**Hand-over note: visit to a regional water company**

The company measures total organic carbon in drinking and process water. It runs its own laboratories, and its own technicians repair the instruments out of its budget. It needs a benchtop UV/persulfate TOC analyser with an autosampler, run from a computer over the network. With similar laboratories we expect to sell 300 a year.

**Samples.** 75 vials of 40 mL (28 mm across, 95 mm high, 24-400 septum caps) and four stock bottles of 125 mL (48 mm across, 112 mm high without cap), together 6 kg. A septum can take 37 N to pierce. Samples are set out at another bench, so the full load must go in as one, and only one way round. Each run takes 10 mL. Changing vials, washing included but pumping time left out, may take 20 s. Everything that was wetted in a vial must be washed.

**Place.** The gap on the bench is 520 mm wide and 750 mm deep, hoses included, under a shelf at 950 mm. Two people must be able to lift the instrument: 50 kg at most.

**Supplies.** 230 V, 150 W. Nitrogen comes from a regulator at up to 3.4 bar, in 1/8 in tube. Vessels under gas must stand 3.8 bar.

**Safety.** IEC 61010-1 applies. Acid and persulfate get spilled. A leaking liquid joint must never wet mains parts. Nobody may be exposed to the lamp: opening the instrument puts it out.

**Repairs.** Lamp and wetted wearing parts must each be changed in 15 minutes with hand tools. The technicians want motors, bearings and seals that they can buy from a catalogue.

**Cost.** 8,000 euro at the works, at most. Processes and suppliers are open.

**Design reasoning**

**What the vials ask for**

A full load is 75 vials of about 66 g and four bottles of about 220 g, which makes 6 kg. The hard case is a needle pushing 37 N through a septum at the rack's edge. The rack must not tip, the needle must not buckle, and the vial must come off again when the needle rises.

**Samples on the roof**

A sampler beside the analyser loses at once. A round rack for 75 vials needs a tray 424 mm across, which leaves 96 mm of the 520 mm gap for everything else. The shelf at 950 mm does allow the samples on top of a cabinet 340 mm high. Glassware and syringe then stand in a niche behind the front door, with gas parts and electronics behind them.

A fixed grid of 8 by 10 places at 33 mm pitch, 264 by 330 mm, would also fit on the roof. It needs two crossed horizontal axes, one carrying the other. A carousel replaces one of them with a spindle in two ball bearings, so it suits the cost aim better. Three rings of 30, 25 and 20 places, at radii 193, 160 and 127 mm, hold the vials. The bottles stand inside them at 41 mm.

One arm then has to reach along a radius. A tower straight behind the tray would need 212 + 6 + 100 = 318 mm behind the axis, where the cabinet has 270. Nearly 50 mm more depth would use up the bench. The rear corner is 354 mm from the axis, so the tower stands there and the arm points inward at 45 degrees.

**Turning 6 kg**

The vials' root-mean-square radius is 167 mm. With all 6 kg out there, the load has 6 × 0.167² = 0.17 kg m². Reaching 60 deg/s in 0.3 s takes about 0.6 N m. With the motor at a cool 0.5 A, a 16-to-96-tooth belt alone gives 0.07 × 6 = 0.42 N m. A planetary gearbox of 13.7:1 before it raises that to 0.07 × 13.7 × 6 × 0.8 = 4.6 N m.

Piercing at the outer ring tips the spindle with 37 × 0.193 = 7.1 N m. Two 6002 bearings 45 mm apart take that as about 160 N each. Their housing hangs from a bent steel channel under the deck.

Encoders would cost more than they tell us. A turned cup with a hole for each outer place runs through an optical switch, which checks the step count.

**Piercing, stripping, washing**

The needle is 2.4 mm steel with a 1 mm bore. About 150 mm of it is free above its guide. Even with pinned ends it buckles only near π² × 193,000 × 1.58 / 150² = 134 N, and the drive's peak is 84 N. A 28 mm stepper with a 4 mm lead screw gives 2π × 0.084 × 0.45 / 0.004 = 59 N for the 37 N needed.

A fixed acetal foot at the mast's lower end stops the vial once it has risen 6.5 mm with the needle, and so strips it off. It passes 4 mm above the bottle caps.

The needle parks outside the tray, over a rinse well, so washing needs no carousel position. Its tip goes 98 mm below the overflow. At a dip of 95 mm, at most 90 mm of needle lies below a cap's top.

The arm is an aluminium channel with a 12 mm rail. A belt gives the carriage 26 N. A mast of about 1 kg asks only some 1.5 N at 1.5 m/s², plus friction.

**Dosing against gas pressure**

A 23 mm syringe with 60 mm stroke holds 25 mL. At 3.8 bar its plunger feels 415 mm² × 0.38 = 158 N. The motor's 2 mm lead screw is rated at 200 N, and the rest is for tip friction, still to be measured. A bought seven-port valve is turned directly by a 42 mm stepper with 0.38 N m. The valve's own torque has to be measured.

The reactor's lower part is narrowed to 18.4 mm. There 11 mL stands 41 mm high before the lamp displaces any; in a 26 mm bore it would be 21 mm, and most of the lamp would shine on gas. Nitrogen carries the carbon dioxide through trap, dryer and scrubber to an infrared cell.

**Keeping liquid from the mains**

A partition puts gas parts and liquid unions on the left, mains and board on the right. Sealant closes its foot, and the left side of the base has drain holes. Liquid joints lie over a drip tray or over one of two gutters that lead out through the rear panel. Three do not: the needle's, above the deck; one gutter's hose nipple, outside at the rear; and the drip tray's own drain, low on the left behind the front. The rinse station stands above the mains side, so it has a gutter of its own.

A tube can also split between its joints, and behind the niche the liquid tubes run above the 228 mm partition. There all five lie in outer hoses of PTFE, 4 mm in bore and 5 mm outside, or 3 and 4 mm for the thin sample tube. The hoses open only over the drip tray and the gutter under the liquid unions.

**Processes for 300 a year**

Cabinet parts are 2 mm steel (the side panels 1.5), laser cut, mostly bent, and powder coated, which needs no tools of their own. The bezel would need a large injection mould, so it is vacuum formed in ABS and the door in polycarbonate. Only the small tower and mast covers are moulded. Tower and arm are sawn from extrusions. Rack plates are laser-cut aluminium; blocks that hold rails or bores are milled. Motors, rails, belts, bearings, glassware and valves are bought.

**Cables and tubes**

Two flat cables roll in the arm and feed the lift, so no loose loom follows the mast. The sample tube hangs in a free loop over it. Tubes that leave the niche pass through grommets in its back wall.

**Assembly and repair**

The order is base, partition and end panels; niche, pump and glassware; the deck with carousel drive, tower and rinse station; tray; arm and mast; bezel, door and sides. The loaded rack comes last. It slides in under the arm and drops over the spindle's nose and one key pin, so it seats one way only.

The syringe unscrews from the valve after one thumb screw. The needle lifts out after a tube nut and its clamping screws; the lift is run down first, or the needle would meet the shelf. The reactor pulls out of spring clips, but the lamp's leads run on to the ballast, so a lamp change includes the left side panel. With a switch at the door alone, the lamp could burn while a side is open. So each side panel carries a magnet that closes a reed switch on the top frame's flange, to work in series with the door's.

**Check against the brief**

- Load: met, 75 vials and four bottles, in one rack with one key.
- Piercing: the drive has 59 N for 37 N; how far arm and mast give is to be tested.
- Vial change: to be tested. It takes about 10 s at top speeds (1.6 s into the vial and 1.6 s out, two arm moves of up to 0.7 s, 5.2 s into the well and out while the carousel turns), before ramps and slower piercing.
- Washing: the well covers the wetted length, 98 mm against 90; what the needle carries into its guide is to be tested.
- Sample: met, 25 mL for 10.
- Width: met, 459 mm of 520 over screw heads. The open door swings well out in front of the left-hand neighbour.
- Depth: met as drawn, about 703 mm of 750 from door bumpers to drain hoses. Plugs and supply tubes, not in the model yet, must bend within 111 mm.
- Height: met, about 823 mm of 950 at the tube's loop.
- Mass: estimated at 40 kg, to be weighed. Four pocket handles share it; IEC 61010-1 asks about 390 N of each, four times its share, to be tested.
- Power: lamp, valves, fan, flow controller and 5 V parts take about 50 W, and a 150 W supply feeds them and the motors. At full load that supply draws over 150 W, so the motors' currents must be limited. Mains draw to be tested.
- Pressure: reactor and sparger have relief valves at 3.8 bar; the vessels are to be proof tested. The nitrogen valve and flow controller are made for 10 and 7 bar, against 3.4.
- Leaks: met for the joints over drip tray and gutters; the needle's joint, above the deck, the tray's drain and the plunger's open slot behind the syringe are to be tested. A tube that splits behind the niche, above the 228 mm partition, leaks into its outer hose. No hose dips below its open end over the gutter, 290 mm up, so the leak runs out there or into the drip tray; how fast it drains is to be tested. The sample tube outside has no such hose: behind the rear panel it crosses above the mains plug, and a split there is not caught. Before release it must cross in an outer hose that falls to the gutter under the liquid unions, so above its rim at 277 mm instead of at 165 mm.
- Spills: the drip tray holds 150 mL; how coat and aluminium stand acid and persulfate is to be tested.
- Lamp: three switches in series, at the door and at each side panel, must interrupt its ballast. The board's circuit for this isn't in the model yet; to be tested. Bezel, hood and rear panel have none: they are held by screws or nuts inside, reached past the side panels.
- IEC 61010-1: to be tested. Needle (up to 84 N) and carousel move within reach: before release they need a guard, or a risk assessment that spares it.
- Repair in 15 minutes: to be tested, the lamp being the doubtful one. If it takes longer, its leads need a plug in the niche.
- Catalogue parts: met for motors, bearings and O-rings.
- Network: an Ethernet module is fitted; control through it is to be tested.
- Cost: not costed; it must be priced against the 8,000 euro before release. Tool-free sheet metal, the formed bezel, the carousel and the lack of encoders serve it.

Other trade-offs: the lift has no brake and relies on screw friction and the motor's detent, to be tested unpowered. The arm is open along one side, so its rail relies on its block's wipers against dirt.

design.py (build123d, millimetres) builds the pieces and their assembly, and ends with product, the parts list, where each made piece names the folder of its shop programs. Its other words: bodies: what moves as one, the first standing still; joins: how the copies of a body hold; joints: a tree, each at 0 in the pose drawn; stops: copies that meet at the end of a range; couples: gears, screws, belts and cables; cables: drawn only; order: each copy with the way it comes from, and how far; show: about six seconds of the product at work; yearly: how many are made in a year; spec: the ratings, loads, sizes and flows of such a product; drives: what moves each axis; tools: tool points with their payload; unit: two parts of one bought reducer or screw. Part 1 of 6:

FILE: design.py
"""Benchtop UV/persulfate carbon analyser with a carousel autosampler."""

import functools
import math
from contextlib import contextmanager

from build123d import *


# ---- Cabinet: x = 0 in its middle, y = 0 at the seam with the bezel, z = 0 on the bench
WIDTH, DEPTH, DECK, FOOT = 457, 500, 340, 15
SHEET = 2  # steel of chassis and hood
HOOD_PLAY = 0.5  # a side, for the coats and the scatter of the bends
INNER = WIDTH / 2 - SHEET - HOOD_PLAY  # half the width of the chassis
FLOOR = FOOT + SHEET
UNDER_DECK = DECK - 2 * SHEET
END_FLANGE = 47  # side flanges of bulkhead and rear panel, which back the side panels
FRAME_SCREW_X, FRAME_SCREW_Z = (-185, 0, 185), (29, 326)
FEET = [(x, y) for x in (-198, 198) for y in (32, 468)]
SIDE_Y, SIDE_Z, SIDE_L, SIDE_H, SIDE_T, SEAM = 253.5, 175, 449, 288, 1.5, 1
SIDE_SCREWS = [(-122.5, 138), (122.5, 138), (-218.5, 0), (218.5, 0)]
VENT_Y, VENT_L, VENT_W, VENT_PITCH, VENTS = 187.5, 22, 4, 12.2, 18
GUARD_Y, GUARD_Z = 300, (307.5, 300)  # a reed switch inside the top frame's flange, and below the flange's edge its magnet on the side panel
HANDLE_Y, HANDLE_Z, HANDLE_L, HANDLE_H, HANDLE_RIM, HANDLE_DEEP = 117.5, 73.5, 100, 33, 3.5, 22
HOOD_SEAM = 242  # the hood ends here, and the side frames begin
BEAM_W, BEAM_H, BEAM_HALF, BEAM_STUD_Y = 100, 40, 220, 30  # the channel that carries the carousel
STUD_X, CORNER_STUDS = 205, [(-1, 30), (1, 30), (-1, 470)]  # of the hood; the tower holds its fourth corner
POST_STUDS, SILL_STUDS = [(y, z) for y in (14, 489) for z in (60, 215)], [(y, 24) for y in (170, 330)]  # of the side frames
PARTITION_X, PARTITION_TOP, PARTITION_FLANGE = -40, 228, 22  # its right face; gas and liquid joints on its left, mains on its right
PARTITION_SCREW_X, PARTITION_SCREW_Y, PARTITION_SCREW_Z = -54, (40, 475), (70, 190)
PARTITION_WAYS = [(205, 205), (455, 205)]
PARTITION_END, PARTITION_NOTCH, BASE_LIP, SEALANT_W = 6.5, 25, 24, 4  # its foot ends just short of the base's lips, and a bead of sealant closes the rest

# ---- Bezel and door
WALL, BEZEL_EDGE, BEZEL_SEAM = 3, 4.5, 0.3
BOW_Y, BOW_HALF, BOW_ANGLE = -125.5, 140, 6  # the front is an arc that runs out into two flat strips
BOW_R = BOW_HALF / math.sin(math.radians(BOW_ANGLE))
SIDE_DRAFT, TOP_SLOPE = 5.5, 7.5
BEZEL_BOTTOM, BOTTOM_DRAFT = 12.5, 2.5  # at the seam; the underside has draft to leave its tool
DOOR_HALF, DOOR_BOTTOM, DOOR_CORNER, DOOR_GAP = 166, 63, 7, 1.5
FLAP_HALF, FLAP_Y, FLAP_KNEE = 125, -28, -107
BLOCK_X, BLOCK_Z, BLOCK_L, BLOCK_H = 211, (70, 290), 20, 16
HINGE_X, HINGE_Z, HINGE_OUT, HINGE_R, HINGE_TAIL, HINGE_HALF, HINGE_PIN = -186, (106.5, 291.5), 8.5, 6.5, 13, 15.25, 5
HINGE_SCREW_X, HINGE_SCREW_Z, DOOR_PLATE_T = 7.5, 9.25, 3
HINGE_CRANK, HINGE_PAD, HINGE_DOOR_X = 21, 42, 33
DOOR_SCREW_Z, PAD_HALF, PAD_PINS = 19.5, 25.5, [(39, 12.5), (39, -4.5)]
HINGE_PIN_SEAT, HINGE_PIN_OUT = 12, 16
DOOR_WASHER = 0.5  # rubber between the door's sheet and its plates
HINGE_HEEL, DOOR_STOP_X, DOOR_STOP_D, DOOR_STOP_H = 2, 12, 12, 6  # the plate's heel swings clear of the bezel, and a rubber bumper on the plate lands on it
DOOR_SWING = 144  # there the bumpers meet the bezel, 13 degrees before any steel would
LATCH_X, LATCH_Z, LATCH_RISE, LATCH_DOOR_X, LATCH_SCREWS = 192, 187, 6, -35.5, [(-9, 22), (9, 22)]  # the middle of its plate lies above its axis
KEYHOLE, PAWL_GAP, REED_X, MAGNET_X = (26, 11), 0.6, -19.5, -31
ROCKER_AT, ROCKER_CUT = (192, 252), (22.4, 28.5)
BLANKS_AT, BLANK_CUT = [(192, 130), (192, 88.5)], (15.1, 19.4)
STRIP_T, STRIP_W, STRIP_Z, STRIP_R = 2.5, 30, (70, 274), 10.5  # behind rocker, latch and blanks the formed wall is milled to this thickness
BADGE_Z, BADGE_L, BADGE_H = 37.5, 103, 27

# ---- Wet bay
WET_Y, WET_HALF, WET_SPLAY, WET_WING, WET_BOTTOM, WET_SEAM, WET_TOP = -30, 126, 28.5, 87, 52, 243, 320
WET_POSTS, PANEL_POST_D = [(x, z) for x in (-105, 88) for z in (85, 228)], 10
HEADER_KNOB = (-19.5, 249)
HEADER_POSTS, WET_BOND = [(-105, 300), (88, 262)], (22, 150)  # the earth stud is on the right wing
WET_WAYS = [(-50, 303, 25), (68, 303, 25), (101, 303, 25), (58, 222, 16), (58, 124, 16), (-106, 262, 16)]
DRIP_Z, DRIP_RIM, DRIP_T, DRIP_FRONT, DRIP_SCREWS = 51.5, 67.5, 1.5, -108, [(-90, 63.5), (90, 63.5)]  # heights at its back
DRIP_DRAFT, DRIP_FALL, DRIP_DRAIN, DRIP_WAY, HOSE_D, HOSE_BORE = 5, 1, (-95, -45), (-95, 48.5, 16), 8, 5
REACTOR, REACTOR_D, REACTOR_CLIPS = (-70, -62), 30, (144, 202)
DRAIN_STEM, REACTOR_STEM, REACTOR_BOTTOM, REACTOR_NECK, REACTOR_TOP = 96, 105, 127, 212, 238
REACTOR_WELL_D, REACTOR_WELL_BORE, REACTOR_SHOULDER = 22, 18.4, 184  # a narrow well lifts a dose of 11 mL over three fifths of the lamp
CAP_D, CAP_T, CAP_THREAD, CAP_PLUG, CAP_RELIEF, CAP_SCREW_Y, CAP_OUTLET_Y = 48, 11, 30, 18, 3.5, 19, 9.5
CAP_PLATE_T, GAS_TUBE_D = 3, 3.2
GLAND_GAP, GLAND_DEEP, CAP_SCREW_SINK, BEAD_H = 1.2, 2, 4, 2.5  # the glands take O-rings of 1.5
LAMP_R, LAMP_LEG, LAMP_TOP, LAMP_FORK, ELECTRODE_H = 8.5, 6, 292, 214, 18
COIL_R, COIL_TUBE, COIL_PITCH, COIL_TURNS, COIL_BOTTOM, COIL_DIP = 6.25, 3.5, 18, 4, 135, 3
GAS_TUBE, ELBOW_Z, ELBOW_LEG = (137, 303), 308, 14  # the gas tube's union stands above the electrodes
TRAP, TRAP_D, TRAP_CLIPS = (58, -56), 16, (144, 201)
SPARGER, SPARGER_D, SPARGER_CLIPS = (112, -47), 21, (125, 184)
SCRUBBER_LEGS, SCRUBBER_OUT, SCRUBBER_D, SCRUBBER_CLIP, SCRUBBER_TOP = (14, 56), 14, 12, 150, 215

# ---- Syringe pump: x = 0 on the syringe, y and z as in the cabinet
PUMP_X, PUMP_HALF, PUMP_T, PUMP_BOTTOM, PUMP_TOP = 13, 26, 6, 68, 306
PUMP_SCREWS = [(x, z) for x in (-20, 20) for z in (72.5, 253)]
PUMP_WINDOWS = [(78, 247), (259, 305)]
SYRINGE_Y, SYRINGE_STROKE, SYRINGE_BORE, SYRINGE_D, SYRINGE_BOTTOM, PISTON_TOP = -55, 60, 23, 28, 171, 247
SYRINGE_OVER, BUMPER_X, BUMPER_D, BUMPER_H = 2, 9, 10, 3  # past its stroke the carriage meets two rubber bumpers
PUMP_SCREW_Y, PUMP_RAIL_Y, PUMP_FRAME_HALF, PUMP_SPINE_T = -6, 20, 21, 8
PUMP_SHELF_Z, PUMP_SHELF_T, PUMP_FOOT_T, PUMP_FRAME_SCREW_X, PUMP_BLOCK_Z, PUMP_RAIL_L = 197, 8, 6, 7, 171.5, 110
PLUNGER_ARM_Z, PLUNGER_ARM_H, PLUNGER_ARM_W, PLUNGER_BLOCK_TOP, PLUNGER_BLOCK_HALF = 150, 10, 8, 186, 14
PUMP_FLAG = (-10.5, 169)
VALVE_Z, VALVE_D, VALVE_L, VALVE_PORTS, VALVE_MOTOR_Y = 282, 42, 32, 7, 24
VALVE_SCREWS = [(-5.7, 13.9), (5.7, -13.9)]
VALVE_CUP_R, CUP_SKIRT, CUP_WEB, VALVE_SPIGOT = 10, 5, 2, 10
VALVE_CUP_Y, VALVE_CUP_L, VALVE_CUP_SCREW, VALVE_STUB, OLDHAM_D, OLDHAM_L, OLDHAM_SCREWS = -26.5, 15.5, 9.5, 8, 16, 18, (3.5, 14.5)
MOUNT_SIDE, MOUNT_POCKET, MOUNT_WALL, MOUNT_DOWEL_Z = 42, 11.5, 8, 17

# ---- Carousel: x = y = 0 on its axis
CAROUSEL_Y, CAROUSEL_TURN = 230, -67.5
TRAY_R, TRAY_Z, TRAY_T, TRAY_RIM, TRAY_HOLE, TRAY_SCREW_R = 212, 342, 3, 353, 62, 49
TRAY_TOP = TRAY_Z + TRAY_T
HUB_R, HUB_T, HUB_PILOT, HUB_DOWEL_R = 56, 4, 8, 15
RACK_HUB_R, RACK_HUB_T, RACK_HUB_EDGE, NOSE_TOP, NOSE_POINT = 68, 5, 3, 356, 3.5
RACK_HUB_SCREW_R, RACK_HUB_ROOM, RACK_PLAY = 62, 0.3, 0.1
KEY_R, KEY_TURN, KEY_D, KEY_SHANK, MARK_R = 50, 126, 6, 4, 204  # a pointed pin keys the rack; its notch then faces a dimple in the tray
HOUSING_D, HOUSING_FLANGE, HOUSING_BOTTOM, COLLAR_D, COLLAR_TOP = 50, 80, 281, 56, 343.5
HOUSING_SCREW_R, RETAINER_SCREW_R = 34, 20.5
BEARING_BORE, BEARING_D, BEARING_W, UPPER_BEARING = 15, 32, 9, 326  # 6002
SPINDLE_FLANGE, SPINDLE_END, SPINDLE_BOTTOM, SPINDLE_FLAT, SPINDLE_FLAT_TOP = 44, 14, 241, 6.5, 270
MOTOR_PLATE_T, MOTOR_STEP, CAROUSEL_MOTOR_Z, CAROUSEL_BELT_Z = 3, 34, 263, 248
CAROUSEL_TEETH, CAROUSEL_BELT_TEETH, CAROUSEL_CENTRES, CAROUSEL_CUP_R = (96, 16), 128, 100.7, 26
GEARBOX_RATIO, GEARED_L, GEARED_SHAFT = 13.7, 69, 6
RACK_R, RACK_INNER, RACK_BASE_R, RACK_T, RACK_FLOOR_T = 211, 108, 200, 2, 3
RACK_FLOOR, RACK_MIDDLE, RACK_TOP = 400.5, 434.5, 453  # upper faces
RINGS = [(193, 30, 6), (160, 25, 7.2), (127, 20, 9)]  # radius, places, first angle: 75 vials
VIAL_HOLE, VIAL_DRAIN, VIAL_D, VIAL_H, POST_D = 29, 6, 28, 95, 7
LOADED = [range(2, 20), [18], [3, 15]]  # the places of each ring that hold a vial
TALL_POSTS, SHORT_POSTS = (181, 10), (143.5, 5)
LEG_R, LEG_W, LEG_TURN, LEG_FLANGE, LEG_SCREW_Y, LEG_FOOT_SCREW, LEG_TOP_SCREW = 168, 60, 16, 20, 13, 179, 153
HOLDER_R, HOLDER_TURN, HOLDER_BASE, HOLDER_FOOT_R, HOLDER_POST_R, PAD_R, PAD_T = 87, 36, 382.5, 50, 80, 67, 1.5
BOTTLE_R, BOTTLE_D, BOTTLE_H, BOTTLE_HOLE = 41, 48, 112, 50  # 125 mL Boston round, without its cap

# ---- Tower, arm and mast: x runs from the carousel's axis to the needle, y to the left of that line
ARM_TURN = 45
TOWER_NOSE, TOWER_BACK, TOWER_RIGHT, TOWER_LEFT, TOWER_CORNER, TOWER_WALL = 218, 318, 18, 101, 45, 3  # the corner at the cabinet's back is cut off
TOWER_NOSE_R = 10
TOWER_PORTS = [(x, y) for x in (226, 278) for y in (42, 74)]
TOWER_DOWELS, DOWEL_IN = [(222.5, 58), (278, 58)], 6  # at both its ends
TOWER_WAYS = [(252, 60, 16), (298, 42, 16)]
COVER_BOTTOM, COVER_TOP, COVER_WALL, COVER_GAP, COVER_SCREW = 520, 610, 2.5, 0.7, (307, 531)
TAB_SCREWS, TAB_T = (267, 279), 3
ARM_Z, ARM_FLOOR, ARM_TOP, ARM_RIGHT, ARM_LEFT, ARM_WALL, ARM_FRONT, ARM_BACK = 522, 527, 557.5, 28.5, 85.5, 6, -98, 287
ARM_COVER_T, ARM_COVER_LIP, ARM_COVER_BACK, ARM_COVER_SCREWS, ARM_SCREW_Z = 1.5, 541, 222, (-60, 60, 180), 548.5
END_CAP_T, END_CAP_LAP = 8, 1
ARM_RAIL_X, ARM_RAIL_Y, ARM_RAIL_L = 65, 62, 280
CARRIAGE_X, CARRIAGE_HALF, CARRIAGE_TRAVEL, CARRIAGE_PLATE = 180, 21, 230, 3
CARRIAGE_OVER, CARRIAGE_LUG, CARRIAGE_FLAG_REACH, HOME_LEAD = 1.5, 12, 23, 4  # its switch trips HOME_LEAD before home, and the buffer stands CARRIAGE_OVER behind
TONGUE_Z, TONGUE_SCREWS = (530, 540), (168, 192)
ARM_BELT_Y, ARM_BELT_Z, ARM_MOTOR_X, IDLER_X, IDLER_LOCK_X, ARM_TEETH = 54, 551, 254, -80, -90, 20
ARM_PLATE, ARM_PLATE_T, ARM_PLATE_SCREWS = (223, 286), 3, (228, 281)
BUFFER_D, BUFFER_H, BUFFER_Y = 8, 9, 73
RIBBON_T, RIBBON_W, RIBBON_X, RIBBON_Y, RIBBON_CLIP_X, RIBBON_CLIP_Z, RIBBON_LOOP_X, RIBBON_LOOP_R = 0.25, 7, 155.5, 41.3, 195, 547, 38, 14  # FFC of 1 mm pitch, six cores at most
MAST_FRONT, MAST_BACK, MAST_BOTTOM, MAST_TOP, MAST_RIGHT, MAST_BULGE, MAST_WALL = 118, 162, 521, 787, -9, 4, 2
MAST_SCREW_Y, MAST_SCREW_Z, MAST_BEVEL = 15.5, (540, 654, 768), 12  # the bulge runs out toward both ends
SPINE_Y, SPINE_T, SPINE_END, SPINE_FOOT, BAR_SLOT_TOP = 23, 3, 212, 557, 759  # SPINE_Y is its inner face
SHIELD_T, SHIELD_FRONT, SHIELD_BACK = 1.5, 101, 200
SPINE_BACK = SPINE_Y + SPINE_T
MAST_RIM = SPINE_BACK - 0.3
LIFT_X, LIFT_SCREW_Y, LIFT_MOTOR_Z, LIFT_SHELF_T, LIFT_STROKE, LIFT_LEAD = 139, 7.5, 576, 6, 155, 4
LIFT_RAIL_Z, LIFT_RAIL_L, LIFT_BLOCK_Z, LIFT_FLAG, LIFT_OVER = 683, 196, 760, (3.5, 775), 1
JUNCTION_AT, JUNCTION_W, JUNCTION_H, JUNCTION_HOLES = (154, -6, 539), 27, 43, [(7.5, 40), (19.5, 40)]  # the board behind the lift's motor
JUNCTION_LANE, JUNCTION_CLIP, LEAD_X, LEAD_Y, LEAD_CLIPS = 7.5, 5, 158.1, 17, (620, 720)  # the flat cables' lane and clip on it, and the home switch's lead
JUNCTION_SOCKETS = {"lift A": (JUNCTION_LANE, 14.5), "lift B": (JUNCTION_LANE, 29.5), "motor": (20.6, 4.5), "home": (LEAD_Y - JUNCTION_AT[1], 22)}
SLIDER_HALF, SLIDER_RIGHT, SLIDER_TOP = 14, -2, 780
BAR_Z, BAR_H, BAR_Y, BAR_END, CLAMP_FRONT, CLAMP_SCREW_X, CLAMP_DOWEL_X = 740, 12, 7, 244, 211, 217, 224
NEEDLE_X, NEEDLE_TIP, NEEDLE_D, NEEDLE_HUB, NEEDLE_HEAD, NEEDLE_HEAD_D = 231, 505, 2.4, 6, 15, 11
NEEDLE_VENT, VENT_GROOVE = (30, 97), (0.5, 0.35)  # between these heights above the tip, two open grooves vent the vial past its septum
GUIDE_FOOT_X, GUIDE_FOOT_R, GUIDE_FOOT_Z, GUIDE_FOOT_T, GUIDE_POST, GUIDE_SCREWS = 226, 17, 504, 6, (200, 213, 9, 543), (529, 538)
GUIDE_RISER, GUIDE_HEEL = (217, 519), 516  # the post stands back from the vials, so that the rack can be lifted under it
GUIDE_D, GUIDE_SPIGOT, GUIDE_TOP, SLEEVE_D, SLEEVE_TOP = 13, 10, 550, 4, 583
GUIDE_BORE, GUIDE_FLOOR, SLEEVE_WALL = SLEEVE_D - 0.1, 8, 0.5
SLEEVE_L = SLEEVE_TOP - GUIDE_FOOT_Z - GUIDE_FLOOR - 1
RINSE_D, RINSE_TOP = 32, 432
RINSE_WELL, RINSE_FLOOR, RINSE_BASIN, RINSE_BASIN_Z, RINSE_DRAIN, RINSE_DRAIN_R, RINSE_SCREW_Y = 7, 346, 27, 427, 6.5, 9, 9.5
RINSE_FOOT, RINSE_SEAL = 29.2, 1.2  # takes an O-ring 29 x 1.5
RINSE_WEIR, WEIR_D, WEIR_WALL, WEIR_SEAT, WEIR_IN = 448, 8, 1, 8.1, 5
NIPPLE_THREAD, NIPPLE_COLLAR, NIPPLE_COLLAR_H, NIPPLE_GLAND = 6.5, 10, 5, (8.5, 0.8)  # the gland takes an O-ring 6.5 x 1

# ---- Behind the bulkhead
SUPPLY_AT, BALLAST_AT, BALLAST_SCREW = (140, 190), (-150, 110), 60
MAINS_X, MAINS_CLIPS, BOND_AT, BASE_BOND_AT, BOND_WAY = 207, (110, 280), (170, 90), (135, 425), (180, 170, 16)
DETECTOR_AT, DETECTOR_SHELF, CELL_L, CELL_D, CELL_BORE, CELL_SEAT, CELL_BLOCK, CELL_BLOCK_L = (-160, 330), 20, 120, 25, 12, 20, 40, 24
CELL_SCREW_X, CELL_HEAD_SCREW, BRACKET_SCREWS = 13, 15, [(x, y) for x in (-36, 36) for y in (-70, 70)]
VALVE_BLOCKS, VALVE_BLOCK_Z, VALVE_BLOCK, GAS_VALVE_X, GAS_PORT_Z, GALLERY_Z, VALVE_BLOCK_SCREW = (100, 175, 250), 150, (48, 30, 24), 11, 13.5, 5.5, 11
SEAT_DEEP, SEAT_THREAD, SEAT_GLAND, SEAT_PLAY, SEAL_H = 14, 8, 13.8, 0.2, 1.2  # a valve stops on its hexagon alone; each of its two O-rings of 1.5 is squeezed to SEAL_H
FLOW_AT, FLOW_SCREWS, DRYER_AT, DRYER_SCREW = (400, 140), [(-14, -38), (14, -38)], (295, 78), 12
BOARD_AT, BOARD_L, BOARD_W, BOARD_T, BOARD_OUT = (230, 70), 200, 130, 1.6, 10
BOARD_HOLES = [(x, y) for x in (5, 100, 195) for y in (5, 125)]
AXES = ["carousel", "carriage", "lift", "syringe", "valve"]
DRIVER_X, MOTOR_SOCKET_Y = dict(zip(AXES, (24, 54, 84, 128, 162))), 122
SOCKETS = {
    **{f"{axis} motor": (x, MOTOR_SOCKET_Y) for axis, x in DRIVER_X.items() if axis != "lift"},
    **{f"{axis} home": (x, 8) for axis, x in zip(AXES, (20, 36, 52, 68, 84)) if axis != "lift"},
    **{name: (DRIVER_X["lift"] + s * 5.5, MOTOR_SOCKET_Y) for name, s in (("lift A", 1), ("lift B", -1))},
    "flow": (118, 8), "detector": (138, 8), "source": (156, 8),
    "valves 1": (8, 30), "valves 2": (8, 50), "valves 3": (8, 70), "ballast": (8, 88),
    "door": (8, 102), "left side": (180, MOTOR_SOCKET_Y), "right side": (52, 8), "supply": (191, 24), "fan": (191, 62), "network": (191, 84), "nitrogen": (191, 104),
}
FLAT_CABLES = {"lift A": ["A1", "A1", "A2", "A2", "GND", "HOME"], "lift B": ["+5V", "B2", "B2", "B1", "B1"]}  # cores of 1 A; each end of a coil has two
FAN_AT, INLET_AT, EARTH_AT, NETWORK_AT, NETWORK_SCREW = (40, 255), (60, 70), (110, 70), (60, 125), 16
SHUT_OFF_AT, SHUT_OFF_SCREW, SHUT_OFF_PORT, RELIEF_BAR, RELIEF_H, RELIEF_PORT = (-200, 112), 14, 28, 3.8, 32, 20
UNIONS = {
    "nitrogen": (-200, 185), "vent": (-170, 140), "purge": (-140, 140), "reactor relief": (-105, 185), "sparger relief": (-80, 185),
    "sample": (-185, 290), "acid": (-160, 290), "persulfate": (-135, 290), "water": (-110, 290), "waste": (-85, 290),
}
GUTTER_X, GUTTER_HALF, GUTTER_WALL, GUTTER_FRONT, GUTTER_SPOUT, GUTTER_Z, GUTTER_H, GUTTER_KEEL, GUTTER_SCREW = 160, 17, 3, 370, 10, 279, 16, (20, 12), 7
CATCH_X, CATCH_L, CATCH_IN, CATCH_OUT, CATCH_Z, CATCH_H, CATCH_KEEL, CATCH_SCREW, CATCH_DRAIN_X = -127, 146, 38, 24, 262, 15, 12, 45, -66  # the gutter under the liquid unions
BASE_DRAINS, BASE_DRAIN_D = [(-135, 478), (-100, 250), (-100, 45)], 8  # on the gas side
SHEATH_Y, SHEATH_D = (-41, 474), {3.2: 5, 1.6: 4}  # the liquid tubes' outer hoses: their open ends, over drip tray and gutter, and their diameter for each tube

# ---- Standard sizes
PITCH = {2.5: 0.45, 3: 0.5, 4: 0.7, 5: 0.8, 6.35: 0.907, 10: 1}  # 6.35 is 1/4-28 UNF
CLEAR = {2.5: 2.9, 3: 3.4, 4: 4.5, 5: 5.5}
SINK = {3: 6.8, 4: 9}  # for ISO 10642
PORT, PORT_DEEP, PORT_FLOOR, PORT_BORE, TUBE_NUT_H = 6.35, 6, 7.5, 2.4, 9  # flat-bottomed 1/4-28 tube port; the tube stands on its floor
NEMA = {17: (42.3, 31, 3, 4.5), 11: (28, 23, 2.5, 2.5)}  # side, pitch of the holes, their thread and its depth
NEMA_PILOT = 22
RAIL = {12: (8, 25, 4.5, 13, 3, 27, 45.4, 20, 20, 3.5), 9: (6.5, 20, 3.5, 10, 2, 20, 39.9, 16, 15, 3)}  # height, pitch, counterbore; block's top, gap, width, length, holes along, across, their depth
CLIP_T, STUD, STUD_HOLE = 0.6, 3, 4
DOWEL_SEAT, DOWEL_HOLE, PIN_SEAT = 2.98, 3.1, 1.98  # for dowels of 3, and of 2
TOWER_DRAFT, MAST_DRAFT = 1, 0.6  # of the moulded covers
NOTCH_DRAFT = 3  # of the edges of their notches, where steel shuts on steel
CLINCH = {3: (4.2, 6.3, 1.5), 4: (5.4, 7.9, 2), 5: (6.4, 8.7, 2)}  # hole, diameter and height
TOOTHED = {3: (3.2, 6, 0.4), 4: (4.3, 8, 0.5)}  # DIN 6798 A, pressed flat
FLAG_REACH, FLAG_T, SENSOR_EAR, SENSOR_SCREW = 16, 1.5, 1, 7

UP, DOWN, RIGHT, LEFT, BACK, FRONT = (0, 0, 1), (0, 0, -1), (1, 0, 0), (-1, 0, 0), (0, 1, 0), (0, -1, 0)
LOW = (Align.CENTER, Align.CENTER, Align.MIN)
CUT, KEEP = Mode.SUBTRACT, Mode.INTERSECT


# ======== Features ========

def tan(angle):
    return math.tan(math.radians(angle))


def polar(r, angle):
    return r * math.cos(math.radians(angle)), r * math.sin(math.radians(angle))


def ring(r, count, start=0):
    return [polar(r, start + 360 * k / count) for k in range(count)]


def grid(along, across, x=0, y=0):
    return [(x + i * along / 2, y + k * across / 2) for i in (-1, 1) for k in (-1, 1)]


def level(spots, z):
    return [(x, y, z) for x, y in spots]


def facing(origin, normal, x=None):
    return Location(Plane(origin, x_dir=x, z_dir=normal))


def outline(*corners):
    """A face through corners (x, y) or (x, y, radius)."""
    spots, ends = [Vector(c[0], c[1]) for c in corners], []
    for k, corner in enumerate(corners):
        p, r = spots[k], corner[2] if len(corner) > 2 else 0
        a, b = (spots[k - 1] - p).normalized(), (spots[(k + 1) % len(spots)] - p).normalized()
        half = math.radians(a.get_angle(b)) / 2
        ends.append((p + a * r / math.tan(half), p + (a + b).normalized() * (r / math.sin(half) - r), p + b * r / math.tan(half)) if r else (p,))
    edges = [Edge.make_three_point_arc(*e) for e in ends if len(e) == 3]
    edges += [Edge.make_line(p[-1], q[0]) for p, q in zip(ends, ends[1:] + ends[:1]) if (p[-1] - q[0]).length > 1e-6]
    return Face(Wire.combine(edges)[0])


def rect(x0, y0, x1, y1, r=0):
    return outline((x0, y0, r), (x1, y0, r), (x1, y1, r), (x0, y1, r))


def window(x, y, length, height, r=0):
    return rect(x - length / 2, y - height / 2, x + length / 2, y + height / 2, r)


def folded(t, *path):
    """The section of a bent sheet. The metal lies left of the path; the inner radius is t."""
    spots = [Vector(p) for p in path]
    ways = [(q - p).normalized() for p, q in zip(spots, spots[1:])]
    near, far = [], []
    for p, a, b in zip(spots, ways[:1] + ways, ways + ways[-1:]):
        turn, q = a.cross(b).Z, p + Vector(-a.Y - b.Y, a.X + b.X) * t / (1 + a.dot(b))
        radii = (2 * t, t) if turn > 1e-6 else (t, 2 * t) if turn < -1e-6 else (0, 0)
        near.append((p.X, p.Y, radii[0]))
        far.append((q.X, q.Y, radii[1]))
    return outline(*near, *far[::-1])


def along(axis, face, start, end, mode=Mode.ADD):
    """Extrudes a sketch from start to end along "x" (drawn in y, z), "y" (in x, z) or "z" (in x, y)."""
    plane, way = {"x": (Plane.YZ.offset(start), RIGHT), "y": (Plane.XZ.offset(-start), BACK), "z": (Plane.XY.offset(start), UP)}[axis]
    extrude(plane * face, amount=end - start, dir=way, mode=mode)


def turned(*corners, mode=Mode.ADD):
    """Revolves a half section of (radius, z) about z."""
    revolve(Plane.XZ * outline(*corners), Axis.Z, mode=mode)


def rods(spots, way, d, length, mode=Mode.ADD):
    with Locations(*[facing(p, way) for p in spots]):
        Cylinder(d / 2, length, align=LOW, mode=mode)


def holes(spots, way, d, depth):
    rods(spots, way, d, depth, CUT)


def drilled(spots, way, d, depth):
    """Blind holes that end in the drill's point."""
    holes(spots, way, d, depth)
    with Locations(*[facing(Vector(p) + Vector(way) * depth, way) for p in spots]):
        Cone(d / 2, 0, d / 2 / tan(59), align=LOW, mode=CUT)


def tap_drill(d):
    return round((d - PITCH[d]) * 20) / 20


def tapped(spots, way, d, depth):
    """Blind tapped holes, drilled three pitches deeper than the thread."""
    drilled(spots, way, tap_drill(d), depth + 3 * PITCH[d])
    holes(spots, way, d, depth)


def counterbored(spots, way, d, depth, sink):
    holes(spots, way, CLEAR[d], depth)
    holes(spots, way, 2 * d, sink)


def countersunk(spots, way, depth, d=3):
    holes(spots, way, CLEAR[d], depth)
    with Locations(*[facing(p, way) for p in spots]):
        Cone(SINK[d] / 2, d / 2, (SINK[d] - d) / 2, align=LOW, mode=CUT)


def ported(spots, way, depth, bore=PORT_BORE):
    """Tube ports, each with its passage. The nut's ferrule seals on the flat floor."""
    holes(spots, way, PORT, PORT_DEEP)
    holes(spots, way, tap_drill(PORT), PORT_FLOOR)
    holes(spots, way, bore, depth)


def hexagon(af, z0, z1, mode=Mode.ADD):
    along("z", outline(*ring(af / math.sqrt(3), 6)), z0, z1, mode)


def on_front(x, z):
    """A place on one of the bezel's flat strips: x along it, y up, z outward."""
    a = math.copysign(BOW_ANGLE, x)
    y = BOW_Y + BOW_R - polar(BOW_R, a)[0] + (abs(x) - BOW_HALF) * tan(BOW_ANGLE)
    return facing((x, y, z), (*polar(1, a - 90), 0), (*polar(1, a), 0))


def spot(place, *point):
    return (place * Pos(*point)).position


def aim(place, way):
    return spot(place, *way) - place.position


CAROUSEL = Pos(0, CAROUSEL_Y, 0)
RACK = CAROUSEL * Rot(0, 0, CAROUSEL_TURN)
HOLDER = RACK * Rot(0, 0, HOLDER_TURN)
ARM = CAROUSEL * Rot(0, 0, ARM_TURN)
PUMP = Pos(PUMP_X, 0, 0)
HINGES = [on_front(HINGE_X, z) for z in HINGE_Z]
LATCH = on_front(LATCH_X, LATCH_Z)
LEFT_WING = facing((-WET_HALF, WET_Y, 0), (*polar(1, -WET_SPLAY), 0), (*polar(1, 90 - WET_SPLAY), 0))  # x toward the back wall, y up
RIGHT_WING = facing((WET_HALF, WET_Y, 0), (*polar(1, WET_SPLAY - 180), 0), (*polar(1, WET_SPLAY - 90), 0))  # x toward the front, y up
DRIP = Pos(0, WET_Y, DRIP_RIM) * Rot(DRIP_DRAFT, 0, 0)  # the tray leans forward by its draft, so its back lies flat on the panel
DRIP_FLOOR = Pos(0, WET_Y, DRIP_Z) * Rot(-DRIP_FALL, 0, 0)
DRIP_OUTLET = DRIP_FLOOR * Pos(DRIP_DRAIN[0], DRIP_DRAIN[1] - WET_Y)
DOOR_SCREWS = [h * Pos(HINGE_DOOR_X, s * DOOR_SCREW_Z) for h in HINGES for s in (-1, 1)] + [LATCH * Pos(LATCH_DOOR_X, LATCH_RISE + s * DOOR_SCREW_Z) for s in (-1, 1)]
HINGE_SCREWS = [h * Pos(HINGE_SCREW_X, -2 * HINGE_HALF - 0.5 + s * HINGE_SCREW_Z) for h in HINGES for s in (-1, 1)]
GLASS_CLIPS = [(at[0], z) for at, heights in ((REACTOR, REACTOR_CLIPS), (TRAP, TRAP_CLIPS), (SPARGER, SPARGER_CLIPS)) for z in heights]
BALLAST_SCREWS = [(BALLAST_AT[0], BALLAST_AT[1] + s * BALLAST_SCREW) for s in (-1, 1)]
BASE_NUTS = BALLAST_SCREWS + [(PARTITION_SCREW_X, y) for y in PARTITION_SCREW_Y] + [(DETECTOR_AT[0] + x, DETECTOR_AT[1] + y) for x, y in BRACKET_SCREWS]
PARTITION_NUTS = [(y, VALVE_BLOCK_Z + s * VALVE_BLOCK_SCREW) for y in VALVE_BLOCKS for s in (-1, 1)] + [(DRYER_AT[0] + s * DRYER_SCREW, DRYER_AT[1]) for s in (-1, 1)]
WET_NUTS = GLASS_CLIPS + DRIP_SCREWS + [(PUMP_X + x, z) for x, z in PUMP_SCREWS]
ALL_POSTS = WET_POSTS + HEADER_POSTS + [HEADER_KNOB]
SIDE_NUTS = [(SIDE_Y + y, SIDE_Z + z) for y, z in SIDE_SCREWS]
FLANGE_NUTS = {"Top frame": SIDE_NUTS[:2], "Bulkhead": SIDE_NUTS[2:3], "Rear panel": SIDE_NUTS[3:]}
BEAM_STUDS = grid(2 * STUD_X, 2 * BEAM_STUD_Y, 0, CAROUSEL_Y)
HOOD_STUDS = BEAM_STUDS + [(s * STUD_X, y) for s, y in CORNER_STUDS]
UNDER_BEAM = UNDER_DECK - SHEET
HUB_TOP, RACK_HUB_Z = TRAY_TOP + HUB_T, TRAY_TOP + RACK_T
RACK_HUB_TOP, RACK_HUB_ROOF = RACK_HUB_Z + RACK_HUB_T, HUB_TOP + RACK_HUB_ROOM
KEY_AT, TRAY_SCREWS, HUB_SCREWS, RACK_HUB_SCREWS = polar(KEY_R, KEY_TURN), ring(TRAY_SCREW_R, 6, 21), ring(HUB_DOWEL_R, 3, 60), ring(RACK_HUB_SCREW_R, 4, HOLDER_TURN)
RINSE_OUTLET, WEIR_L = (NEEDLE_X - RINSE_DRAIN_R, 0), RINSE_WEIR - RINSE_BASIN_Z + WEIR_IN
GUTTER_SCREWS = [(GUTTER_X + s * GUTTER_SCREW, GUTTER_Z - GUTTER_KEEL[1] / 2) for s in (-1, 1)]
CATCH_SCREWS, CATCH_DRAIN = [(CATCH_X + s * CATCH_SCREW, CATCH_Z - CATCH_KEEL / 2) for s in (-1, 1)], (CATCH_DRAIN_X, DEPTH + CATCH_OUT / 2, CATCH_Z - CATCH_KEEL)
DECK_HOLES = [(*p, CLEAR[5]) for p in TOWER_PORTS] + [(*RINSE_OUTLET, NIPPLE_COLLAR + 0.5)] + [(NEEDLE_X, s * RINSE_SCREW_Y, CLEAR[3]) for s in (-1, 1)]
ARM_WALLS = (ARM_RIGHT + ARM_WALL / 2, ARM_LEFT - ARM_WALL / 2)
COVER_POSTS = [(COVER_SCREW[0], ARM_RIGHT - TAB_T, 8, FRONT), (ARM_MOTOR_X, ARM_LEFT, 16, BACK)]  # x, the face that each stands on, its length and direction
ARM_BLOCK_TOP = ARM_FLOOR + RAIL[12][3]
ARM_BUFFERS = [(CARRIAGE_X + CARRIAGE_OVER + (RAIL[12][6] + BUFFER_D) / 2, BUFFER_Y), (CARRIAGE_X - CARRIAGE_TRAVEL - (RAIL[12][6] + BUFFER_D) / 2, BUFFER_Y)]
ARM_FLAG = (CARRIAGE_X + RAIL[12][7] / 2, ARM_RAIL_Y + RAIL[12][8] / 2, ARM_BLOCK_TOP + CARRIAGE_PLATE)
ARM_SENSOR = facing((ARM_FLAG[0] + CARRIAGE_FLAG_REACH - HOME_LEAD, ARM_LEFT - ARM_WALL, ARM_FLAG[2] + FLAG_T / 2), FRONT, RIGHT)
BELT_BACK = ARM_BELT_Y - ARM_TEETH / math.pi - 0.376  # the back of the run that the carriage grips
BELT_SCREW = (CARRIAGE_X, 546)
LIFT_FACE = SPINE_Y - RAIL[9][3]
LIFT_SENSOR = facing((LIFT_X + SLIDER_HALF + FLAG_T / 2, SPINE_Y, LIFT_FLAG[1]), FRONT, DOWN)
SHELF_SCREWS = [(LIFT_X + s * 5.5, LIFT_MOTOR_Z + LIFT_SHELF_T / 2) for s in (-1, 1)]
JUNCTION = facing(JUNCTION_AT, RIGHT, BACK)
MAST_WAY, MAST_BUSH = (154, 535), 9.5  # the flat cables enter the mast here, through a bushing
PUMP_FOOT_Z = PLUNGER_ARM_Z - SYRINGE_STROKE - SYRINGE_OVER - BUMPER_H
PUMP_RAIL_Z = (PUMP_SHELF_Z + PUMP_FOOT_Z) / 2
MOUNT_SCREWS, MOUNT_DOWELS = grid(NEMA[17][1], NEMA[17][1], 0, VALVE_Z), [(0, VALVE_Z + s * MOUNT_DOWEL_Z) for s in (-1, 1)]
PUMP_FRAME_SCREWS = [(s * PUMP_FRAME_SCREW_X, z) for s in (-1, 1) for z in (PUMP_SHELF_Z + PUMP_SHELF_T / 2, PUMP_FOOT_Z - PUMP_FOOT_T / 2)]
PUMP_SENSOR = facing((PLUNGER_BLOCK_HALF + FLAG_T / 2, WET_Y, PUMP_FLAG[1]), BACK, UP)
VALVE_SENSOR = facing((VALVE_CUP_R, WET_Y, VALVE_Z), BACK, UP)
CAROUSEL_SENSOR = facing((CAROUSEL_CUP_R, 0, HOUSING_BOTTOM - MOTOR_PLATE_T), DOWN, FRONT)


def rail_holes(size, length, middle=0):
    count = int((length - 10) // RAIL[size][1]) + 1
    return [middle + (k - (count - 1) / 2) * RAIL[size][1] for k in range(count)]


def sensor_screw(place):
    return spot(place, SENSOR_SCREW, 0, 0)


def leg_screws(r):
    return [tuple(spot(Rot(0, 0, LEG_TURN + 120 * k), r, s * LEG_SCREW_Y, 0))[:2] for k in range(3) for s in (-1, 1)]


# ======== Bought units from the catalogue ========

POWER_SUPPLY_ENCLOSED_L = 159  # length
POWER_SUPPLY_ENCLOSED_W = 97  # width
POWER_SUPPLY_ENCLOSED_H = 30  # height
POWER_SUPPLY_ENCLOSED_HOLES = [[-58.5, -38.5], [-58.5, 38.5], [58.5, -38.5], [58.5, 38.5]]  # threaded holes in the base, x and y
POWER_SUPPLY_ENCLOSED_THREAD = 3  # their thread
POWER_SUPPLY_ENCLOSED_SCREW_IN = 2  # how deep a screw may enter the base
POWER_SUPPLY_ENCLOSED_ENDS = 7  # screw terminals
POWER_SUPPLY_ENCLOSED_PITCH = 9.5  # terminals, centre to centre
POWER_SUPPLY_ENCLOSED_STEP = 17  # length of the terminals' end
POWER_SUPPLY_ENCLOSED_VENTS = [16, 10]  # ventilation holes along and across
POWER_SUPPLY_ENCLOSED_VENT_X = -8.5  # middle of the ventilation holes
POWER_SUPPLY_ENCLOSED_FAN = []  # fan diameter; none if it cools by itself


def make_power_supply_enclosed_supply():
    edge = POWER_SUPPLY_ENCLOSED_L / 2 - POWER_SUPPLY_ENCLOSED_STEP  # the cover ends here, the terminals begin
    side = -POWER_SUPPLY_ENCLOSED_W / 2 + 3 + POWER_SUPPLY_ENCLOSED_ENDS * POWER_SUPPLY_ENCLOSED_PITCH / 2  # middle of the terminals
    low = Align.CENTER, Align.CENTER, Align.MIN
    with BuildPart() as supply:
        with Locations((-POWER_SUPPLY_ENCLOSED_STEP / 2, 0, 0)):
            Box(POWER_SUPPLY_ENCLOSED_L - POWER_SUPPLY_ENCLOSED_STEP, POWER_SUPPLY_ENCLOSED_W, POWER_SUPPLY_ENCLOSED_H, align=low)
        Box(POWER_SUPPLY_ENCLOSED_L, POWER_SUPPLY_ENCLOSED_W, 1.5, align=low)
        with Locations((edge + POWER_SUPPLY_ENCLOSED_STEP / 2 - 1, side, 0)):
            Box(POWER_SUPPLY_ENCLOSED_STEP - 2, POWER_SUPPLY_ENCLOSED_ENDS * POWER_SUPPLY_ENCLOSED_PITCH + 1.5, POWER_SUPPLY_ENCLOSED_H - 13, align=low)
        with Locations(*[(edge + POWER_SUPPLY_ENCLOSED_STEP / 2 - 1, side + (k - POWER_SUPPLY_ENCLOSED_ENDS / 2) * POWER_SUPPLY_ENCLOSED_PITCH, 0) for k in range(POWER_SUPPLY_ENCLOSED_ENDS + 1)]):
            Box(POWER_SUPPLY_ENCLOSED_STEP - 2, 1.5, POWER_SUPPLY_ENCLOSED_H - 5, align=low)
        with Locations(*[(edge + POWER_SUPPLY_ENCLOSED_STEP / 2, side + (k + 0.5 - POWER_SUPPLY_ENCLOSED_ENDS / 2) * POWER_SUPPLY_ENCLOSED_PITCH, POWER_SUPPLY_ENCLOSED_H - 13) for k in range(POWER_SUPPLY_ENCLOSED_ENDS)]):
            Cylinder(POWER_SUPPLY_ENCLOSED_PITCH * 0.35, 2.5, align=low)  # terminal screws
        with Locations(*[(edge + POWER_SUPPLY_ENCLOSED_STEP / 2, side + (k + 0.5 - POWER_SUPPLY_ENCLOSED_ENDS / 2) * POWER_SUPPLY_ENCLOSED_PITCH, POWER_SUPPLY_ENCLOSED_H - 10.5) for k in range(POWER_SUPPLY_ENCLOSED_ENDS)]):
            Box(POWER_SUPPLY_ENCLOSED_PITCH * 0.6, 1, 1.6, mode=Mode.SUBTRACT)
        with Locations(Location((edge, POWER_SUPPLY_ENCLOSED_W / 2 - 5, POWER_SUPPLY_ENCLOSED_H / 2), (0, 90, 0))):
            Cylinder(2.5, 4, align=low)  # trims the output voltage
        with Locations((POWER_SUPPLY_ENCLOSED_VENT_X, 0, POWER_SUPPLY_ENCLOSED_H)):
            with GridLocations(8, 8, *POWER_SUPPLY_ENCLOSED_VENTS):
                Cylinder(2.5, 2, mode=Mode.SUBTRACT)
        for fan in POWER_SUPPLY_ENCLOSED_FAN:
            with BuildSketch(Plane.XY.offset(POWER_SUPPLY_ENCLOSED_H)):
                with Locations((-POWER_SUPPLY_ENCLOSED_L / 2 + fan / 2 + 8, 0)):
                    for r in (1, 0.78, 0.56):
                        Circle(r * fan / 2)
                        Circle(r * fan / 2 - 4, mode=Mode.SUBTRACT)
                    Rectangle(fan, 3, mode=Mode.SUBTRACT)
                    Rectangle(3, fan, mode=Mode.SUBTRACT)
            extrude(amount=-1, mode=Mode.SUBTRACT)
        with Locations(*[(x, y, 0) for x, y in POWER_SUPPLY_ENCLOSED_HOLES]):
            Cylinder(POWER_SUPPLY_ENCLOSED_THREAD / 2, POWER_SUPPLY_ENCLOSED_SCREW_IN, align=low, mode=Mode.SUBTRACT)
    return supply.part


def make_power_supply_enclosed_terminal_cover():
    edge = POWER_SUPPLY_ENCLOSED_L / 2 - POWER_SUPPLY_ENCLOSED_STEP
    with BuildPart() as cover:
        with Locations((edge + 0.3, -POWER_SUPPLY_ENCLOSED_W / 2 + 3 + POWER_SUPPLY_ENCLOSED_ENDS * POWER_SUPPLY_ENCLOSED_PITCH / 2, POWER_SUPPLY_ENCLOSED_H - 0.5)):
            Box(POWER_SUPPLY_ENCLOSED_STEP - 0.3, POWER_SUPPLY_ENCLOSED_ENDS * POWER_SUPPLY_ENCLOSED_PITCH + 1.5, 1.2, align=(Align.MIN, Align.CENTER, Align.MAX))
        with Locations((POWER_SUPPLY_ENCLOSED_L / 2, -POWER_SUPPLY_ENCLOSED_W / 2 + 3 + POWER_SUPPLY_ENCLOSED_ENDS * POWER_SUPPLY_ENCLOSED_PITCH / 2, POWER_SUPPLY_ENCLOSED_H - 0.5)):
            Box(1.2, POWER_SUPPLY_ENCLOSED_ENDS * POWER_SUPPLY_ENCLOSED_PITCH + 1.5, 7, align=(Align.MAX, Align.CENTER, Align.MAX))
    return cover.part


IEC_INLET_W = 50  # overall width
IEC_INLET_H = 36  # overall height
IEC_INLET_CORE = 31  # width of the flange without its screw lugs
IEC_INLET_T = 3  # flange thickness
IEC_INLET_CUT_W = 27.5  # cut-out width
IEC_INLET_CUT_H = 32  # cut-out height
IEC_INLET_CUT_R = 2  # largest corner radius of the cut-out
IEC_INLET_SCREWS = [-20, 20]  # screws from the middle, along x; none if it snaps in
IEC_INLET_SCREW = 3.4  # screw hole, countersunk for M3
IEC_INLET_CLIPS = []  # sides with a snap, -1 and 1; none if it is screwed
IEC_INLET_PANEL = 5  # panel thickness (snap-in: exact, screwed: the most)
IEC_INLET_INLET_Y = 5  # middle of the inlet above the middle of the cut-out
IEC_INLET_FUSE_Y = [-10.2]  # middle of the fuse drawer; none without a fuse
IEC_INLET_BEHIND = 24  # depth of the body behind the panel's outside
IEC_INLET_TAB = 4.8  # tab width, 0.8 thick
IEC_INLET_TAB_L = 8  # tab length

def make_iec_inlet_inlet():
    floor = IEC_INLET_T - 16.5  # the pins stand on it
    with BuildPart() as inlet:
        with BuildSketch():
            RectangleRounded(IEC_INLET_CORE, IEC_INLET_H, 2)
            for x in IEC_INLET_SCREWS:
                with Locations((x, 0)):
                    Circle(IEC_INLET_W / 2 - abs(x))
            make_hull()
        extrude(amount=IEC_INLET_T)
        with BuildSketch():
            RectangleRounded(IEC_INLET_CUT_W - 0.4, IEC_INLET_CUT_H - 0.4, IEC_INLET_CUT_R + 0.3)
        extrude(amount=-IEC_INLET_BEHIND)
        with BuildSketch(Plane.XY.offset(IEC_INLET_T)):
            with Locations((0, IEC_INLET_INLET_Y)):
                Polygon((-12.3, -8.3), (12.3, -8.3), (12.3, 3.3), (7.3, 8.3), (-7.3, 8.3), (-12.3, 3.3), align=None)
        extrude(amount=-16.5, mode=Mode.SUBTRACT)
        with Locations((-7, IEC_INLET_INLET_Y - 2, floor - 0.5), (7, IEC_INLET_INLET_Y - 2, floor - 0.5), (0, IEC_INLET_INLET_Y + 2, floor - 0.5)):
            Box(2, 4, 15.5, align=(Align.CENTER, Align.CENTER, Align.MIN))
        with Locations((-7, IEC_INLET_INLET_Y - 2, -IEC_INLET_BEHIND), (7, IEC_INLET_INLET_Y - 2, -IEC_INLET_BEHIND), (0, IEC_INLET_INLET_Y + 2, -IEC_INLET_BEHIND)):
            Box(0.8, IEC_INLET_TAB, 2 * IEC_INLET_TAB_L)
        for x in IEC_INLET_SCREWS:
            with Locations((x, 0, IEC_INLET_T)):
                CounterSinkHole(IEC_INLET_SCREW / 2, 3.2)
        for side in IEC_INLET_CLIPS:  # snaps that spring out behind the panel
            with BuildSketch(Plane.XZ):
                Polygon((side * (IEC_INLET_CUT_W / 2 - 0.5), -IEC_INLET_PANEL - 0.1), (side * (IEC_INLET_CUT_W / 2 + 1), -IEC_INLET_PANEL - 0.1), (side * (IEC_INLET_CUT_W / 2 - 0.5), -IEC_INLET_PANEL - 7), align=None)
            extrude(amount=4, both=True)
        for y in IEC_INLET_FUSE_Y:
            with BuildSketch(Plane.XY.offset(IEC_INLET_T)):
                with Locations((0, y)):
                    Rectangle(24, 8)
                    Rectangle(23, 7, mode=Mode.SUBTRACT)
                with Locations((0, y + 3)):
                    Rectangle(7, 2)  # notch to pull the drawer out
            extrude(amount=-1.5, mode=Mode.SUBTRACT)
    return inlet.part


FAN_S = 80  # side of the square frame
FAN_T = 25  # depth of the frame
FAN_P = 71.5  # pitch of the four screw holes
FAN_HOLE = 4.3  # screw hole
FAN_FL = 4  # thickness of each of the two flanges
FAN_BORE = 76.4  # air duct's inner diameter
FAN_HUB = 35  # rotor hub's diameter
FAN_BLADES = 7  # blades
FAN_ARMS = 4  # struts that hold the motor
FAN_ARM = 3  # depth of the struts
FAN_WIRE = 1.4  # lead's outer diameter


def make_fan_frame():
    with BuildPart() as frame:
        with BuildSketch(Plane.XY, Plane.XY.offset(FAN_T - FAN_FL)):
            RectangleRounded(FAN_S, FAN_S, (FAN_S - FAN_P) * 0.42)
        extrude(amount=FAN_FL)
        with Locations((0, 0, FAN_T / 2)):
            Cylinder(FAN_S / 2 - 0.2, FAN_T)
            Cylinder(FAN_BORE / 2, FAN_T, mode=Mode.SUBTRACT)
        with Locations((0, 0, FAN_ARM / 2)):
            Cylinder(FAN_HUB / 2, FAN_ARM)  # motor's base, with the circuit board inside
        reach = (FAN_BORE + 1 - FAN_HUB) / 2 + 1
        for k in range(FAN_ARMS):
            with Locations(Location((0, 0, 0), (0, 0, 360 / FAN_ARMS * k - 90)) * Location((FAN_HUB / 2 - 1 + reach / 2, 0, FAN_ARM / 2))):
                Box(reach, 2 * FAN_WIRE + 1.4, FAN_ARM)
        with Locations(*[(x, y, FAN_T / 2) for x in (-FAN_P / 2, FAN_P / 2) for y in (-FAN_P / 2, FAN_P / 2)]):
            Cylinder(FAN_HOLE / 2, FAN_T, mode=Mode.SUBTRACT)
        with Locations((0, -FAN_HUB / 2 + 1 - FAN_S / 2, FAN_WIRE / 2)):
            Box(2 * FAN_WIRE + 0.1, FAN_S, FAN_WIRE + 0.1, mode=Mode.SUBTRACT)  # the leads' channel, out through the flange
    return frame.part


def make_fan_rotor():
    low, high = FAN_ARM + 0.4, FAN_T - 0.5
    tall, tip = high - low - 0.8, FAN_BORE / 2 - 0.012 * FAN_S - 0.1
    with BuildPart() as blade:
        for r, lean in ((FAN_HUB / 2 - 0.6, 48), (tip + 2, 28)):
            c, s = math.cos(math.radians(lean)), math.sin(math.radians(lean))
            half = tall / s / 2 * 0.94
            with BuildSketch(Plane((r, 0, (low + high) / 2), (0, c, s), (1, 0, 0))):
                with BuildLine():
                    ThreePointArc((-half, 0), (0, half * 0.14 + 0.5 + FAN_S / 150), (half, 0))
                    ThreePointArc((half, 0), (0, half * 0.14), (-half, 0))
                make_face()
        loft()
        with Locations((0, 0, (low + high) / 2)):
            Cylinder(tip, high - low, mode=Mode.INTERSECT)
    with BuildPart() as rotor:
        with Locations((0, 0, (low + high) / 2)):
            Cylinder(FAN_HUB / 2, high - low)
        fillet(rotor.edges().group_by(Axis.Z)[-1], FAN_HUB * 0.04)
        for k in range(FAN_BLADES):
            add(blade.part.rotate(Axis.Z, 360 / FAN_BLADES * k))
    return rotor.part


EXTERNAL_CIRCLIP_T = 1  # ring thickness
EXTERNAL_CIRCLIP_LUG = 3.6  # height of the lugs, across the ring
EXTERNAL_CIRCLIP_B = 2.2  # ring's width opposite the gap
EXTERNAL_CIRCLIP_HOLE = 1.7  # plier holes
EXTERNAL_CIRCLIP_WIDE = 3.4  # width of a lug, along the ring
EXTERNAL_CIRCLIP_GROOVE = 14.3  # groove diameter
EXTERNAL_CIRCLIP_GAP = 3.3  # gap between the lugs, fitted


def make_external_circlip_ring():
    inner = EXTERNAL_CIRCLIP_GROOVE / 2  # it sits on the groove's floor
    across = EXTERNAL_CIRCLIP_GAP / 2 + EXTERNAL_CIRCLIP_WIDE / 2  # from the middle to a plier hole
    with BuildPart() as ring:
        with BuildSketch() as flat:
            with Locations((0, 0.2 * EXTERNAL_CIRCLIP_B)):
                Circle(inner + 0.8 * EXTERNAL_CIRCLIP_B)  # off centre: the ring thins towards its lugs
            with Locations((-across, -0.6 * inner), (across, -0.6 * inner)):
                Rectangle(EXTERNAL_CIRCLIP_WIDE, inner + EXTERNAL_CIRCLIP_LUG, align=(Align.CENTER, Align.MAX))
            Circle(inner + EXTERNAL_CIRCLIP_LUG, mode=Mode.INTERSECT)
            Circle(inner, mode=Mode.SUBTRACT)
            Rectangle(EXTERNAL_CIRCLIP_GAP, inner + 2 * EXTERNAL_CIRCLIP_LUG, align=(Align.CENTER, Align.MAX), mode=Mode.SUBTRACT)
            fillet(flat.vertices(), 0.15 * EXTERNAL_CIRCLIP_B)
            down = math.sqrt((inner + EXTERNAL_CIRCLIP_LUG - EXTERNAL_CIRCLIP_HOLE) ** 2 - across**2)
            with Locations((-across, -down), (across, -down)):
                Circle(EXTERNAL_CIRCLIP_HOLE / 2, mode=Mode.SUBTRACT)  # for the pliers
        extrude(amount=EXTERNAL_CIRCLIP_T)
    return ring.part


RUBBER_FOOT_D = 30  # diameter at the product
RUBBER_FOOT_D2 = 25  # diameter at the floor
RUBBER_FOOT_H = 15  # height
RUBBER_FOOT_HOLE = 5.3  # hole for the screw
RUBBER_FOOT_SINK = 11  # recess for the screw's head
RUBBER_FOOT_SEAT = 4.2  # from the product to the face under the screw's head
RUBBER_FOOT_WASHER = 12.6  # washer's outside diameter


def make_rubber_foot_foot():
    with BuildPart() as foot:
        with Locations((0, 0, -RUBBER_FOOT_H / 2)):
            Cone(RUBBER_FOOT_D2 / 2, RUBBER_FOOT_D / 2, RUBBER_FOOT_H)
        fillet(foot.edges().group_by(Axis.Z)[0], 0.08 * RUBBER_FOOT_H + 0.3)
        with Locations((0, 0, -RUBBER_FOOT_H / 2)):
            Cylinder(RUBBER_FOOT_HOLE / 2, RUBBER_FOOT_H, mode=Mode.SUBTRACT)
        with Locations((0, 0, -(RUBBER_FOOT_H + RUBBER_FOOT_SEAT) / 2)):
            Cylinder(RUBBER_FOOT_SINK / 2, RUBBER_FOOT_H - RUBBER_FOOT_SEAT, mode=Mode.SUBTRACT)
        with Locations((0, 0, 0.5 - RUBBER_FOOT_SEAT)):
            Cylinder(RUBBER_FOOT_WASHER / 2, 1, mode=Mode.SUBTRACT)  # the washer, moulded in
    return foot.part


def make_rubber_foot_washer():
    with BuildPart() as washer:
        with Locations((0, 0, 0.5 - RUBBER_FOOT_SEAT)):
            Cylinder(RUBBER_FOOT_WASHER / 2, 1)
            Cylinder(RUBBER_FOOT_HOLE / 2, 1, mode=Mode.SUBTRACT)
    return washer.part


# ======== Cabinet ========

def pan(face, way, side, end):
    """A sheet with a flange on each of its four edges; they rise (way 1) or hang (way -1) from its outer face."""
    across = [(-INNER, face + way * side), (-INNER, face), (INNER, face), (INNER, face + way * side)]
    lengthwise = [(SHEET, face + way * end), (SHEET, face), (DEPTH - SHEET, face), (DEPTH - SHEET, face + way * end)]
    along("y", folded(SHEET, *across[::way]), END_FLANGE + 1, DEPTH - END_FLANGE - 1)
    along("x", folded(SHEET, *lengthwise[::way]), 5 - INNER, INNER - 5)
    holes([(x, y, FRAME_SCREW_Z[way < 0]) for x in FRAME_SCREW_X for y in (SHEET, DEPTH - 2 * SHEET)], BACK, CLINCH[4][0], SHEET)


def deck_holes(z, room, dowel):
    """For the carousel's collar, the tower and the rinse station."""
    holes([(0, CAROUSEL_Y, z)], DOWN, COLLAR_D + 0.6, SHEET)
    for x, y, d in DECK_HOLES + [(x, y, d + room) for x, y, d in TOWER_WAYS] + [(*p, dowel) for p in TOWER_DOWELS]:
        holes([spot(ARM, x, y, z)], DOWN, d, SHEET)


def flange_holes(places, d):
    """In the side flanges, for the nuts of the side panels and the studs of the side frames."""
    holes([(x, y, z) for x in (-INNER, INNER - SHEET) for y, z in places], RIGHT, d, SHEET)


def make_base_pan():
    with BuildPart() as base:
        pan(FOOT, 1, 26, BASE_LIP)
        holes(level(FEET, FOOT), UP, CLINCH[5][0], SHEET)
        holes([(SUPPLY_AT[0] + y, SUPPLY_AT[1] + x, FOOT) for x, y in POWER_SUPPLY_ENCLOSED_HOLES], UP, CLEAR[3], SHEET)
        holes(level(BASE_NUTS, FOOT), UP, CLINCH[3][0], SHEET)
        holes([(*BASE_BOND_AT, FOOT)], UP, CLEAR[4], SHEET)
        holes(level(BASE_DRAINS, FOOT), UP, BASE_DRAIN_D, SHEET)
        flange_holes(SILL_STUDS, STUD_HOLE)
    return base.part


def make_top_frame():
    with BuildPart() as frame:
        pan(DECK - SHEET, -1, 34, 18)
        deck_holes(DECK - SHEET, 8, CLEAR[4])
        holes([spot(CAROUSEL, *p, DECK - SHEET) for p in ring(HOUSING_SCREW_R, 6)], DOWN, CLEAR[3], SHEET)
        holes(level(HOOD_STUDS, UNDER_DECK), UP, CLEAR[3], SHEET)
        flange_holes(FLANGE_NUTS["Top frame"], CLINCH[3][0])
    return frame.part


def make_deck_beam():
    front, back, low = CAROUSEL_Y - BEAM_W / 2, CAROUSEL_Y + BEAM_W / 2, UNDER_DECK - BEAM_H
    with BuildPart() as beam:
        along("x", folded(SHEET, (back, low), (back, UNDER_DECK), (front, UNDER_DECK), (front, low)), -BEAM_HALF, BEAM_HALF)
        holes([(0, CAROUSEL_Y, UNDER_BEAM)], UP, COLLAR_D + 0.6, SHEET)
        holes([spot(CAROUSEL, *p, UNDER_BEAM) for p in ring(HOUSING_SCREW_R, 6)] + level(BEAM_STUDS, UNDER_BEAM), UP, CLEAR[3], SHEET)
    return beam.part
